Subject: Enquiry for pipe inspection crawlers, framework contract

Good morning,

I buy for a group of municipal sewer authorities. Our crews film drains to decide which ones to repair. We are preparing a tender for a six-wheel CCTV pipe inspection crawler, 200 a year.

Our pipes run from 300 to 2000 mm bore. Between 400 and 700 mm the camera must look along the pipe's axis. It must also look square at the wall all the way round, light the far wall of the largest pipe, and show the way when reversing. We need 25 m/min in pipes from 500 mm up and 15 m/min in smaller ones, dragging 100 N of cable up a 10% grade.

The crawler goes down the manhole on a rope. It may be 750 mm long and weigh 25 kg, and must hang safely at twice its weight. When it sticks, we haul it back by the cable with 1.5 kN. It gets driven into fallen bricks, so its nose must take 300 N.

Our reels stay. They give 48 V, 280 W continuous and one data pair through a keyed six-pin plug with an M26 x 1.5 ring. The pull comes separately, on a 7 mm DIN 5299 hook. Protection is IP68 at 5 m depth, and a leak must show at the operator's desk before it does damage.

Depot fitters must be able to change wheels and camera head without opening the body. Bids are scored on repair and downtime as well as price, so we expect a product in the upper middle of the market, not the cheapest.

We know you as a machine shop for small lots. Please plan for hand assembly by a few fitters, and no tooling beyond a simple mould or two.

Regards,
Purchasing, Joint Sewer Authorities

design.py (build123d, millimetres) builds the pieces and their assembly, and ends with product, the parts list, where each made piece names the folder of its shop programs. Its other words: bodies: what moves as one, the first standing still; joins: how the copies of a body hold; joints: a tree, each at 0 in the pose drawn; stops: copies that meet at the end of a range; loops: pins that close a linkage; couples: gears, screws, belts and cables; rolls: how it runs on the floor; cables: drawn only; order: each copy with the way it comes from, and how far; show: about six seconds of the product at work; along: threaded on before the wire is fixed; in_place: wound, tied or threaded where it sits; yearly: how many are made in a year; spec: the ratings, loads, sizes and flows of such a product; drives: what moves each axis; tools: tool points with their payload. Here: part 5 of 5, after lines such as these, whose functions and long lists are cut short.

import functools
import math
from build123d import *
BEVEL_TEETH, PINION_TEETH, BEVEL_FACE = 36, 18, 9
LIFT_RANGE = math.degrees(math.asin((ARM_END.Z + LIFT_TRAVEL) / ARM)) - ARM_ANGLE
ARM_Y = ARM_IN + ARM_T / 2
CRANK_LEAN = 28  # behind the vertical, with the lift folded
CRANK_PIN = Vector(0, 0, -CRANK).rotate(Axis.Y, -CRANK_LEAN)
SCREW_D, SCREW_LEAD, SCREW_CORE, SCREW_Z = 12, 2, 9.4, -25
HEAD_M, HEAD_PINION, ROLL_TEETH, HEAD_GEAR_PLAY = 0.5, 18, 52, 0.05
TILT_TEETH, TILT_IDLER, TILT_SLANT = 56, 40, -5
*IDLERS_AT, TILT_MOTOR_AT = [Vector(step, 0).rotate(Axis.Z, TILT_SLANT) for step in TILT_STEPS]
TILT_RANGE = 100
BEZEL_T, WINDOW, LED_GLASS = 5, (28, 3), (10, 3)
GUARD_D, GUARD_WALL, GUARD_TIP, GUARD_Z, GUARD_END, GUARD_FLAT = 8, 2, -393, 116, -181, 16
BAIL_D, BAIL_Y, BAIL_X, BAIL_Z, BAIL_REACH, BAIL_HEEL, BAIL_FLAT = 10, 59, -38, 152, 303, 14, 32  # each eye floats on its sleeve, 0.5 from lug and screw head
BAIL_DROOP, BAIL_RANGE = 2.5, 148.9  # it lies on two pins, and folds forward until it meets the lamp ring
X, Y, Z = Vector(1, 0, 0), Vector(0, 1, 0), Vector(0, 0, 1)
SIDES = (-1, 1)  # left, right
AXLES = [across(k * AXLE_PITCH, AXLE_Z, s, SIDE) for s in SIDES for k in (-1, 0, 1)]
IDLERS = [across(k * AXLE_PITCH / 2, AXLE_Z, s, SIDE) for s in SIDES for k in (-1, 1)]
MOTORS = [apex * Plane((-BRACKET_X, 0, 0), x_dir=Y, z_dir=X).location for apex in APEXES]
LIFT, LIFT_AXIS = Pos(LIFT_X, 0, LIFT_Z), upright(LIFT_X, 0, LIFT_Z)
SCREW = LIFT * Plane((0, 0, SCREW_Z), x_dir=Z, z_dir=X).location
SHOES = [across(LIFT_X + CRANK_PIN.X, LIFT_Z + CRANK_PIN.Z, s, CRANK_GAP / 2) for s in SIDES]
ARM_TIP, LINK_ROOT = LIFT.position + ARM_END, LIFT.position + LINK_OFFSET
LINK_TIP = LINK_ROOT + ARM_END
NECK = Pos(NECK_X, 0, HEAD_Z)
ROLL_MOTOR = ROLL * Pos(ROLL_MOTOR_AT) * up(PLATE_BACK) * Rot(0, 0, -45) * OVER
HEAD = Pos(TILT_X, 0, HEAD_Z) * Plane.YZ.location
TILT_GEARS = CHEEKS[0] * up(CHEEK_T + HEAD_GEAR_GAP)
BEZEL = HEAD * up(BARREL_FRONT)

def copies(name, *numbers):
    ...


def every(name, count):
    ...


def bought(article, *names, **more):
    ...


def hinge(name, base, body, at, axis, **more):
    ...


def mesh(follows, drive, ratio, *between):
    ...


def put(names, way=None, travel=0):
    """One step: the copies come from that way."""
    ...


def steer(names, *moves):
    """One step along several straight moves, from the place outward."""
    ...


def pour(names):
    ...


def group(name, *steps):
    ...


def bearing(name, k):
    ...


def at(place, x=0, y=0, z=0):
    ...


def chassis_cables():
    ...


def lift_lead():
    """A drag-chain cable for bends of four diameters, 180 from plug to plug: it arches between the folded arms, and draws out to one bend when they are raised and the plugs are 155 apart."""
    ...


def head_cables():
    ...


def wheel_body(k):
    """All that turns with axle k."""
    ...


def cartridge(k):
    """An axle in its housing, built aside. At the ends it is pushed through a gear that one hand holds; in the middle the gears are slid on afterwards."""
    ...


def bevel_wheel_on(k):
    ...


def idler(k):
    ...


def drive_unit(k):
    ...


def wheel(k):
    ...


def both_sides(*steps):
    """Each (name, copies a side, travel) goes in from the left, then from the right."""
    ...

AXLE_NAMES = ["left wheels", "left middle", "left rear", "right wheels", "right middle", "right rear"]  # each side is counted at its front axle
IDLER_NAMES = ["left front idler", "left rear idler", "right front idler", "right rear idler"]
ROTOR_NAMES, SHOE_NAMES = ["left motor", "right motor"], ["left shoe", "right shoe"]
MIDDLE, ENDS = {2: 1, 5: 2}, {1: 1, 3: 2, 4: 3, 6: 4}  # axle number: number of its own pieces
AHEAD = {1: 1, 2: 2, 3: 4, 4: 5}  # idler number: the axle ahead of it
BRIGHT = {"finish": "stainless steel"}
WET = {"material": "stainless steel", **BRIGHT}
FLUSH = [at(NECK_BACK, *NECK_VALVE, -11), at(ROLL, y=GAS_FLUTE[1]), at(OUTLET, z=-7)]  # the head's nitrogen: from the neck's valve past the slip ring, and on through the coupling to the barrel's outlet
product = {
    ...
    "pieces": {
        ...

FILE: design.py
        **bought("ISO4762 M3x6", "Upper board screw", **BRIGHT), **bought("ISO4762 M3x8", "Drive board screw", "Modem screw", "Lift motor screw", **BRIGHT), **bought("ISO4762 M3x10", "Deck screw", "Resistor screw", **BRIGHT),
        **bought("ISO4762 M3x14", "Lamp ring screw", **BRIGHT), **bought("ISO4762 M3x16", "Hub screw", **BRIGHT), **bought("ISO4762 M3x35", "Carrier screw", "Mount screw", **BRIGHT),
        **bought("ISO4762 M4x12", "Housing screw", "Drive motor screw", **BRIGHT), **bought("ISO4762 M4x14", "Bracket screw", **BRIGHT),
        **bought("ISO4762 M5x16", "Rim screw", "Tail screw", **BRIGHT), **bought("ISO4762 M8x16", "Axle screw", **BRIGHT),
        **bought("ISO7380 M2.5x5", "Port screw", **BRIGHT), **bought("ISO7380 M4x10", "Lug screw", "Bail screw", **BRIGHT), **bought("ISO7380 M5x12", "Guard screw", **BRIGHT),
        **bought("ISO7380 M3x6", "Hood screw", **BRIGHT), **bought("ISO7380 M5x20", "Pivot screw", **BRIGHT), **bought("ISO10642 M2x5", "Retainer screw", **BRIGHT), **bought("TAPPING 2.9x8", "Hood post screw", **BRIGHT),
        **bought("ISO10642 M2.5x6", "Top plate screw", **BRIGHT), **bought("ISO10642 M2.5x8", "Seal plate screw", **BRIGHT), **bought("ISO10642 M3x12", "Lift housing screw", **BRIGHT),
        **bought("ISO7040 M8", "Lock nut"), **bought("ISO2338 3x10", "Tilt idler pin"), **bought("ISO2338 4x10", "Carrier dowel"), **bought("ISO2338 4x16", "Bracket dowel"),
        **bought("ISO2338 2.5x8", "Deck dowel", **WET), **bought("ISO2338 3x8", "Spindle dowel", "Cheek dowel", **WET), **bought("ISO2338 5x16", "Stop pin", **WET), **bought("ISO2338 6x35", "Tow pin", **WET),
    },
    "bodies": {
        "chassis": ["Chassis-1"],
        **{name: wheel_body(k) for k, name in enumerate(AXLE_NAMES, 1)},
        **{name: [f"Idler gear-{k}", f"Idler bearing-{k}"] for k, name in enumerate(IDLER_NAMES, 1)},
        **{name: [f"Drive motor shaft-{k}", f"Bevel pinion-{k}", f"Pinion bearing ring-{k}"] for k, name in enumerate(ROTOR_NAMES, 1)},
        "lift screw": ["Lift screw-1", "Lock nut-1", "Lift motor shaft-1", *every("Thrust bearing ring", 2)],
        "lift nut": ["Lift nut-1"],
        **{name: [f"Shoe-{k}"] for k, name in enumerate(SHOE_NAMES, 1)},
        "arms": ["Lift shaft-1", "Lift crank-1", "Lift key-1", "Top plate-1", *every("Lift spacer", 2), *every("Thrust washer", 2), *every("Lift bearing ring", 2), *every("Upper arm", 2), *every("Arm hub", 2), *every("Hub screw", 2),
                 *copies("Pivot bush", 5, 6), *every("Top plate screw", 10)],
        "left link": ["Lower link-1", *copies("Pivot bush", 1, 3)],
        "right link": ["Lower link-2", *copies("Pivot bush", 2, 4)],
        "neck": ["Neck-1", "Neck cover-1", "Neck seal-1", "Lead socket-2", "Socket nut-2", "Angled plug-1", "Fill valve-2", "Port plate-1", "Purge plug-1", "Roll bearing-1", "Seal plate-1", "Seal plate O-ring-1", "Roll seal-1",
                 "Motor plate-1", "Head motor-1", "Slip ring rotor-1", "Slip ring sleeve-1", "Index switch-1", "Head board-1", "Lamp ring-1", "Lamp potting-1", *copies("Pivot screw", 3, 4, 5, 6), *copies("Pivot pin", 3, 4, 5, 6),
                 *[copy for name in ("Neck cover screw", "Port screw", "Seal plate screw", "Lamp", "Lamp bezel", "Lamp glass") for copy in every(name, 4)],
                 *[copy for name in ("Port O-ring", "Pinion bush", "Roll motor screw", "Lamp ring screw") for copy in every(name, 2)], *every("Post", 3), *every("Head board screw", 3)],
        "roll motor": ["Head motor shaft-1", "Head pinion-1"],
        "fork": ["Fork body-1", "Spindle-1", "Pilot O-ring-1", "Spindle dowel-1", "Roll bearing ring-1", "Spindle nut-1", "Collar-1", "Roll clutch-1", "Roll gear-1", "Slip ring-1", "Head socket-1", "Head plug-1",
                 "Index ring-1", "Index magnet-1", "Index switch-2", "Head motor-2", "Cable bush-1", *copies("Pinion bush", 3, 4),
                 *[copy for name in ("Cheek", "Cheek seal", "Cheek cover", "Cover seal", "Tilt seal", "Tilt bearing", "Tilt motor screw", "Tilt idler pin") for copy in every(name, 2)],
                 *every("Cheek dowel", 4), *every("Cheek screw", 8), *every("Cover screw", 12)],
        "tilt motor": ["Head motor shaft-2", "Head pinion-2"],
        "first tilt idler": ["Tilt idler-1"],
        "second tilt idler": ["Tilt idler-2"],
        "barrel": ["Barrel-1", "Barrel screw-1", "Drive trunnion-1", "Wire trunnion-1", "Tilt clutch-1", "Tilt gear-1", "Bezel-1", "Bezel seal-1", "Window-1", "LED board-1", "Camera-1", "Index magnet-2",
                   "Outlet O-ring-1", "Desiccant-1", "Window O-ring-1", "Glass retainer-1", *every("Retainer screw", 6),
                   *every("Tilt bearing ring", 2), *every("Camera spacer", 2), *every("Camera screw", 2), *every("Bezel screw", 4), *every("LED glass", 4), *every("Glass O-ring", 4)],
        "bail": ["Bail-1", "Rope saddle-1"],
    },
    "joins": [
        *[[f"{a}-{k}", f"Axle housing-{k}", "press"] for k in range(1, 7) for a in ("Axle bearing", "Wheel bearing", "Axle seal")],
        *[[f"{a} ring-{k}", f"Drive axle-{MIDDLE[k]}" if k in MIDDLE else f"End axle-{ENDS[k]}", "press"] for k in range(1, 7) for a in ("Axle bearing", "Wheel bearing")],
        *[[f"Base tyre-{k}", f"Base hub-{k}", "overmould"] for k in range(1, 7)],
        *[[f"{a}-{k}", f"{b}-{k}", how] for k in range(1, 5) for a, b, how in (("Idler bearing", "Idler gear", "press"), ("Lamp glass", "Lamp bezel", "glue"))],
        *[[f"Cable tie-{k}", f"Drive motor-{(k + 1) // 2}", "tie"] for k in range(1, 5)],
        *[[copy, "Chassis-1", "press"] for copy in every("Idler pin", 4) + every("Deck dowel", 2) + every("Bracket dowel", 4) + every("Stop pin", 2)],
        *[[f"{a}-{k}", b, "press"] for k in (1, 2) for a, b in (("Lift bearing", "Lift housing-1"), ("Lift seal", "Lift housing-1"), ("Lift bearing ring", "Lift shaft-1"),
                                                                ("Carrier dowel", "Screw carrier-1"), ("Tilt idler pin", "Cheek-1"))],
        *[[f"{a}-{k}", f"{b}-{k}", "press"] for k in (1, 2) for a, b in (("Tilt bearing", "Cheek"), ("Tilt seal", "Cheek"), ("Pinion bearing", "Motor bracket"), ("Pinion bearing ring", "Bevel pinion"))],
        *[[f"Bevel pinion-{k}", f"Drive motor shaft-{k}", "glue"] for k in (1, 2)],  # retaining compound; the key carries the torque
        *[[f"Pinion bush-{k}", owner, "press"] for k, owner in enumerate(("Motor plate-1", "Neck-1", "Cheek-1", "Cheek cover-1"), 1)],
        *[[f"Pivot bush-{k}", owner, "press"] for k, owner in enumerate(every("Lower link", 2) * 2 + every("Upper arm", 2), 1)],
        *[[copy, "Lift shaft-1", "clamp"] for copy in every("Arm hub", 2)],
        *[[copy, "Fork body-1", "press"] for copy in every("Cheek dowel", 4)],
        ["Desiccant-1", "Barrel-1", "glue"],
        *[[copy, "Lamp ring-1", "glue"] for copy in [*every("Lamp", 4), "Lamp potting-1"]],  # the lamps with heat-conducting silicone
        ["Screw bush-1", "Screw carrier-1", "press"], ["Roll seal-1", "Seal plate-1", "press"],
        ["Index switch-1", "Motor plate-1", "glue"], ["Index switch-2", "Cheek-2", "glue"], ["Index ring-1", "Spindle-1", "glue"], ["Index magnet-1", "Index ring-1", "glue"], ["Index magnet-2", "Barrel-1", "glue"],
        ["Head socket-1", "Spindle-1", "glue"], ["Head plug-1", "Fork body-1", "glue"],  # set in a jig, in line with the coupling's dowel
        ["Spindle dowel-1", "Spindle-1", "press"], ["Cable bush-1", "Cheek-2", "glue"],
        ["Slip ring-1", "Spindle-1", "glue"],  # on the side away from the gas flute
        ["Slip ring sleeve-1", "Motor plate-1", "glue"],  # the sleeve only grips the stub, and lets it find its own centre
        ["Drive trunnion-1", "Barrel-1", "glue"], ["Wire trunnion-1", "Barrel-1", "glue"],  # retaining compound, which also seals them
        ["Roll clutch-1", "Spindle-1", "press"], ["Roll gear-1", "Roll clutch-1", "press"], ["Tilt clutch-1", "Drive trunnion-1", "press"], ["Tilt gear-1", "Tilt clutch-1", "press"],
        ["Tilt bearing ring-1", "Drive trunnion-1", "press"], ["Tilt bearing ring-2", "Wire trunnion-1", "press"],
        ["Power brick-1", "Power board-1", "solder"], ["Thermal pad-1", "Power brick-1", "glue"], ["Rope saddle-1", "Bail-1", "weld"], *[[copy, "Guard-1", "weld"] for copy in every("Guard foot", 2)], ["Tow pin-1", "Tail fitting-1", "press"],
    ],
    "joints": [
        *[hinge(name, "chassis", name, place.position, Y) for name, place in zip(AXLE_NAMES + IDLER_NAMES, AXLES + IDLERS)],
        *[hinge(name, "chassis", name, place.position, -s * X) for name, place, s in zip(ROTOR_NAMES, MOTORS, SIDES)],
        hinge("lift", "chassis", "arms", LIFT.position, Y, range=[0, LIFT_RANGE]),
        {"name": "lift nut", "type": "slide", "on": "chassis", "moves": "lift nut", "at": list(at(SCREW, z=CRANK_PIN.X)), "axis": [1, 0, 0]},
        *[{"name": name, "type": "slide", "on": "lift nut", "moves": name, "at": list(place.position), "axis": [0, 0, 1]} for name, place in zip(SHOE_NAMES, SHOES)],
        hinge("lift screw", "chassis", "lift screw", SCREW.position, X),
        hinge("neck", "arms", "neck", ARM_TIP, Y),
        *[hinge(name, "chassis", name, LINK_ROOT + s * ARM_Y * Y, Y) for name, s in zip(("left link", "right link"), SIDES)],
        hinge("head roll", "neck", "fork", NECK.position, X),
        hinge("roll motor", "neck", "roll motor", ROLL_MOTOR.position, X),
        hinge("head tilt", "fork", "barrel", HEAD.position, Y, range=[-TILT_RANGE, TILT_RANGE]),
        *[hinge(name, "fork", name, (TILT_GEARS * Pos(p)).position, Y) for name, p in zip(("first tilt idler", "second tilt idler", "tilt motor"), (*IDLERS_AT, TILT_MOTOR_AT))],
        hinge("bail", "chassis", "bail", (BAIL_X, 0, BAIL_Z), -Y, range=[0, BAIL_RANGE], holds_by="hand"),
    ],
    "stops": [
        {"joint": "lift", "at": 0, "between": ["Upper arm-1", "Lower link-1"]},
        {"joint": "bail", "at": 0, "between": ["Bail-1", "Stop pin-1"]},
        {"joint": "bail", "at": BAIL_RANGE, "between": ["Bail-1", "Lamp ring-1"]},  # with the lift folded
    ],
    "loops": [
        *[{"between": [name, "neck"], "at": list(LINK_TIP + s * ARM_Y * Y), "axis": [0, 1, 0]} for name, s in zip(("left link", "right link"), SIDES)],
        *[{"between": [name, "arms"], "at": list(place.position), "axis": [0, 1, 0]} for name, place in zip(SHOE_NAMES, SHOES)],
    ],
    "couples": [
        *[mesh(IDLER_NAMES[n - 1], AXLE_NAMES[k - 1], -1, f"Idler gear-{n}", f"Axle gear-{k}") for n, k in AHEAD.items()],
        *[mesh(AXLE_NAMES[k], IDLER_NAMES[n - 1], -1, f"Axle gear-{k + 1}", f"Idler gear-{n}") for n, k in AHEAD.items()],
        *[mesh(ROTOR_NAMES[n - 1], AXLE_NAMES[k - 1], s * BEVEL_TEETH / PINION_TEETH, f"Bevel pinion-{n}", f"Bevel wheel-{n}") for (k, n), s in zip(MIDDLE.items(), SIDES)],
        mesh("lift screw", "lift nut", -360 / SCREW_LEAD, "Lift screw-1", "Lift nut-1"),
        mesh("roll motor", "head roll", -ROLL_TEETH / HEAD_PINION, "Head pinion-1", "Roll gear-1"),
        mesh("first tilt idler", "head tilt", -TILT_TEETH / TILT_IDLER, "Tilt idler-1", "Tilt gear-1"),
        mesh("second tilt idler", "first tilt idler", -1, "Tilt idler-2", "Tilt idler-1"),
        mesh("tilt motor", "second tilt idler", -TILT_IDLER / HEAD_PINION, "Head pinion-2", "Tilt idler-2"),
    ],
    "rolls": {"along": [-1, 0, 0], "wheels": [[AXLE_NAMES[k - 1], f"Tyre-{n}"] for k, n in ENDS.items()]},
    # The encoders count steps. The lift finds its zero on its stop. Roll and tilt find theirs at index switches behind the clutches, and anew each time they pass them.
    # Gears, screw, bushes and seals run in grease. The drivers' current limits set the peak torques; the head's clutches slip at 1.15 times theirs.
    # A head gearhead then carries 0.5 N m, the 1.5 times its rating that it bears for moments, and no side load.
    "drives": [
        *[{"joint": name, "by": [f"Drive motor-{n}", f"Drive motor shaft-{n}"], "rated": 13, "peak": 20, "speed": 280} for n, name in enumerate(("left wheels", "right wheels"), 1)],
        {"joint": "lift", "by": ["Lift motor-1", "Lift motor shaft-1"], "rated": 15, "peak": 22, "speed": 6},
        {"joint": "head roll", "by": ["Head motor-1", "Head motor shaft-1"], "rated": 0.9, "peak": 1.3, "speed": 29},
        {"joint": "head tilt", "by": ["Head motor-2", "Head motor shaft-2"], "rated": 0.9, "peak": 1.3, "speed": 27},
    ],
    "tools": [{"on": "Bezel-1", "at": list(at(BEZEL, z=-BEZEL_T)), "payload_kg": 0}],  # it carries nothing but its camera
    # Rails: 48 V 9 A from the tether (the stop button on the reel cuts it) through a 12 A fuse; 24 V 16 A from the brick;
    #   12 V 1 A, 5 V 1 A and 3.3 V from the control board's regulators, behind a 4 A fuse; 12 V 2 A and 3.3 V from the head board's.
    # Wheel motors, 24 V, 4.5 A rated and 7 A peak: an H-bridge on each drive board, fed by a twisted 0.75 mm2 pair with an XT30 plug; the pairs share one
    #   Micro-Fit plug on the power board. Their encoders go through the drive boards' signal leads to the control board.
    #   The brick takes no current back: from 26.5 V each drive board chops it into its brake resistor (2.6 A). The choppers live on the rail, so they also work in tow.
    # Lift motor, 24 V, 0.6 A and 0.9 A peak, with its encoder: H-bridge on the control board, one six-core lead. The screw holds without a brake.
    # Modem, rear camera, the hull's pressure sensor and inclinometer: control board; the modem has the tether's data pair.
    # The lift's lead brings 24 V, RS-485 and video to the head board. That has the head's pressure sensor, switches the four lamps (24 V, 0.8 A), and serves the roll motor and index and,
    #   through the slip ring and the coupling's plug, the tilt motor and index, the camera and the LED board (12 V, 0.4 A). The head's motors have 12 V, a limit of 0.25 A, and encoders.
    # The RS-485 pair has no bias: its fail-safe receivers read the idle line as high. A TVS array guards it at each of its two plugs. The sockets of a board differ in series, sex or pin count, unless they are wired alike.
    "cables": [*chassis_cables(), lift_lead(), *head_cables()],
    "order": [
        put("Chassis-1"), put(every("Deck dowel", 2), Z, 15),
        *cartridge(2), *cartridge(5), steer("Modem-1", 8 * Z, 70 * X, 80 * Z), put(every("Modem screw", 2), Z, 90), *bevel_wheel_on(2), *bevel_wheel_on(5),
        *[step for k in ENDS for step in cartridge(k)],
        *[step for k in range(1, 5) for step in idler(k)],
        *[steer(f"Gear shield-{k}", -1.5 * s * Y, 90 * Z) for k, s in enumerate(SIDES, 1)], put(every("Brake resistor", 2), Z, 90), put(every("Resistor screw", 2), Z, 90),
        # The drive boards' leads are plugged in while the bay is still open over them, and tied along the gearheads afterwards.
        put(every("Drive board", 2), Z, 90), put(every("Drive board screw", 8), Z, 90), *drive_unit(1), *drive_unit(2),
        put("Bevel hood-1", Z, 70), put(every("Hood screw", 2), Z, 30), put(every("Cable tie", 4)) | {"in_place": "tied"},
        put("Tether socket-1", X, 25), put("Fill valve-1", X, 20),
        group("power board", put("Power board-1"), put("Power brick-1", Z, 10), put("Thermal pad-1", Z, 10)),
        put("@power board", Z, 25), put("Control board-1", Z, 25), put(every("Upper board screw", 4) + every("Hood post screw", 4), Z, 25),
        group("lift motor", put("Motor mount-1"), put(["Lift motor-1", "Lift motor shaft-1"], -X, 20), put(every("Lift motor screw", 4), X, 15)),
        group("lift screw", put("Lift screw-1"), put("Lift nut-1", -X, 55)),
        group("lift drive", put("Screw carrier-1"), put(every("Carrier dowel", 2), Z, 10), put("Screw bush-1", X, 10), put(bearing("Thrust bearing", 1), -X, 65), put("@lift screw", -X, 90),
              put(bearing("Thrust bearing", 2), X, 25), put("Lock nut-1", X, 15), put("@lift motor", -X, 15)),
        group("crank", put("Lift crank-1"), *[steer(f"Shoe-{k}", -6 * s * Y, -20 * Z) for k, s in enumerate(SIDES, 1)]),
        group("lift shaft", put("Lift shaft-1"), put("Lift key-1", X.rotate(Axis.Y, -CRANK_LEAN), 10)),
        # Each lead socket is held by its hexagon while its nut is tightened: on the neck so that the angled plug points straight down, on the housing so that the lead has no twist.
        group("deck", put("Lift housing-1"), put("Lead socket-1", -X, 95), steer("Socket nut-1", 6 * X, -55 * Z), put("@crank", -Z, 55), put("@lift shaft", -Y, 80), *both_sides(("Lift spacer", 1, 45)),
              put(bearing("Lift bearing", 1), -Y, 35), put(bearing("Lift bearing", 2), Y, 35), *both_sides(("Lift seal", 1, 30)), put("@lift drive", -Z, 30), put(every("Carrier screw", 4), -Z, 40), put(every("Mount screw", 2), -Z, 40),
              put("Rear camera-1", X, 30), put("Lift housing seal-1", -Z, 20), put("Deck-1", -Z, 25), put(every("Lift housing screw", 10), -Z, 25)),
        put("Deck seal-1", Z, 10), put("@deck", Z, 25), put(every("Deck screw", 16), Z, 20),
        group("bezel", put("Bezel-1"), put(["Window O-ring-1", *every("Glass O-ring", 4)], X, 10), put(["Window-1", *every("LED glass", 4)], X, 10), put("Glass retainer-1", X, 10), put(every("Retainer screw", 6), X, 10),
              put("LED board-1", X, 10), put(every("Camera spacer", 2), X, 10), put("Camera-1", X, 15), put(every("Camera screw", 2), X, 60)),
        group("barrel", put("Barrel-1"), put("Drive trunnion-1", -Y, 15), put("Wire trunnion-1", Y, 15), put("Index magnet-2", Y, 10), put("Outlet O-ring-1", Z, 10), put("Barrel screw-1", Z, 10),
              steer("Desiccant-1", 2 * Z, -60 * X), put("Bezel seal-1", -X, 10), put("@bezel", -X, 60), put(every("Bezel screw", 4), -X, 15)),
        group("left cheek", put("Cheek-1"), put("Tilt seal-1", Y, 10), put("Pinion bush-3", -Y, 10), put(every("Tilt idler pin", 2), -Y, 10),
              put(["Head motor-2", "Head motor shaft-2"], Y, 15), put(every("Tilt motor screw", 2), -Y, 15), put("Head pinion-2", -Y, 10)),
        group("left cover", put("Cheek cover-1"), put("Pinion bush-4", Y, 10)),
        group("right cheek", put("Cheek-2"), put("Tilt seal-2", -Y, 10), put("Cable bush-1", Y, 15), put("Index switch-2", Y, 15)),
        group("fork", put("Fork body-1"), put("Head plug-1", X, 20), *both_sides(("Cheek dowel", 2, 10), ("Cheek seal", 1, 10)), put("@left cheek", -Y, 50), put("@barrel", Y, 75), put("@right cheek", Y, 15), *both_sides(("Cheek screw", 4, 15)),
              put(bearing("Tilt bearing", 1), -Y, 15), put(bearing("Tilt bearing", 2), Y, 15), put("Tilt idler-2", -Y, 10), put("Tilt idler-1", -Y, 10), put("Tilt clutch-1", -Y, 10), put("Tilt gear-1", -Y, 10),
              *both_sides(("Cover seal", 1, 10)), put("@left cover", -Y, 15), put("Cheek cover-2", Y, 15), *both_sides(("Cover screw", 6, 20))),
        group("seal plate", put("Seal plate-1"), put("Seal plate O-ring-1", X, 10), put("Roll seal-1", -X, 10)),
        group("spindle", put("Spindle-1"), put("Spindle dowel-1", -X, 15), put("Pilot O-ring-1", -X, 10), put(["Slip ring-1", "Slip ring rotor-1"], -X, 55), put("Head socket-1", -X, 15),
              put("Collar-1", X, 55)),
        group("index ring", put("Index ring-1"), put("Index magnet-1", X, 10)),
        group("roll drive", put("Motor plate-1"), put("Pinion bush-1", -X, 10), put(["Head motor-1", "Head motor shaft-1"], X, 15), put(every("Roll motor screw", 2), -X, 15), put("Head pinion-1", -X, 10),
              put("Index switch-1", X, 10), put("Slip ring sleeve-1", X, 10)),
        group("neck cover", put("Neck cover-1"), put("Lead socket-2", X, 15), put("Socket nut-2", -X, 10), put("Fill valve-2", X, 20)),
        *[group(f"lamp bezel {k}", put(f"Lamp bezel-{k}"), put(f"Lamp glass-{k}", -X, 10)) for k in range(1, 5)],
        group("lamp ring", put("Lamp ring-1"), put(every("Lamp", 4), -X, 20), *[put(f"@lamp bezel {k}", -X, 15) for k in range(1, 5)], pour("Lamp potting-1")),
        # The leads of lamps, slip ring and index hang out of the open neck until the board is in, and are then plugged into its open side.
        group("head", put("Neck-1"), put("Pinion bush-2", X, 60), put(bearing("Roll bearing", 1), -X, 20), put("@seal plate", -X, 10), put(every("Seal plate screw", 4), -X, 15),
              put("@spindle", -X, 45), put("Spindle nut-1", X, 65), put("Roll clutch-1", X, 60), put("Roll gear-1", X, 60), put("@index ring", X, 60), put("@roll drive", X, 60), put(every("Post", 3), X, 55),
              put(every("Port O-ring", 2), Z, 10), put("Port plate-1", Z, 10), put(every("Port screw", 4), Z, 10), put("Purge plug-1", Z, 15), put("@lamp ring", Z, 65), put(every("Lamp ring screw", 2), Z, 25),
              put("Head board-1", X, 30), put(every("Head board screw", 3), X, 30), put("Neck seal-1", X, 10), put("@neck cover", X, 15), put(every("Neck cover screw", 4), X, 15), put("@fork", -X, 20)),
        *[group(f"link {k}", put(f"Lower link-{k}"), put(copies("Pivot bush", k, k + 2), -s * Y, 10)) for k, s in enumerate(SIDES, 1)],
        *[group(f"arm {k}", put(f"Upper arm-{k}"), put(f"Pivot bush-{k + 4}", -s * Y, 10)) for k, s in enumerate(SIDES, 1)],
        *both_sides(("Thrust washer", 1, 25)),
        *[step for k, s in enumerate(SIDES, 1) for step in (put(f"@link {k}", s * Y, 30), put(f"Pivot pin-{k}", s * Y, 30), put(f"Pivot screw-{k}", s * Y, 30), put(f"@arm {k}", s * Y, 30))],
        *both_sides(("Arm hub", 1, 15)), put(every("Hub screw", 2), Z, 45),
        put("@head", -X, 110), *[put(f"{name}-{k}", s * Y, 30) for k, s in zip(range(3, 7), SIDES * 2) for name in ("Pivot pin", "Pivot screw")],
        put("Straight plug-1", -X, 15), put("Angled plug-1", X, 15), put("Top plate-1", Z, 10), put(every("Top plate screw", 10), Z, 10),
        group("guard", put("Guard-1"), put(every("Guard foot", 2), X, 20)), put("@guard", -X, 30), *both_sides(("Guard screw", 2, 15), ("Bail lug", 1, 15), ("Lug screw", 2, 15), ("Stop pin", 1, 15)),
        group("tail", put("Tail fitting-1"), put("Tow pin-1", -Y, 45)), put("@tail", X, 20), put(every("Tail screw", 2), X, 25), put("Socket cap-1", X, 30),
        group("bail", put("Bail-1"), put("Rope saddle-1", Z.rotate(Axis.Y, BAIL_DROOP), 15)), put("@bail", Z, 90), *both_sides(("Bail sleeve", 1, 10), ("Bail screw", 1, 15)),
        *[step for k in range(1, 7) for step in wheel(k)],
    ],
    "show": [
        {"light": True, "seconds": 0.3},
        {"move": {"roll": 340}, "seconds": 1.5},
        {"move": {"lift": LIFT_RANGE}, "seconds": 1.5},
        {"move": {"head tilt": 90}, "seconds": 1},
        {"move": {"head roll": 360}, "seconds": 2},
        {"move": {"head tilt": 0}, "seconds": 0.7},
    ],
    "spec": {
        "grams": 22200,
        "volts": 48, "watts": 280, "ip": 68,
        "flows": [{"of": "nitrogen", "bar": 0.85, "in": list(a), "out": list(b), "bore": 1.2} for a, b in zip(FLUSH, FLUSH[1:])],
        "loads": [
            {"on": "Tow pin-1", "newtons": 1500, "way": [1, 0, 0]},  # hauled back by its tether
            {"on": "Rope saddle-1", "newtons": 440, "way": [1, 0, 0]},  # twice its weight, along the bail
            {"on": "Guard-1", "newtons": 300, "way": [1, 0, 0], "at": [GUARD_TIP, 0, GUARD_Z]},  # driven against an obstacle
            {"on": "Guard-1", "newtons": 85, "way": [0, 0, 1], "at": [GUARD_TIP, 0, GUARD_Z]},  # its nose carried by the guard
            {"joint": "left wheels", "newton_metres": 20}, {"joint": "lift", "newton_metres": 22}, {"in": "Chassis-1", "bar": 0.85}, {"in": "Neck-1", "bar": 0.85},
        ],
    },
}
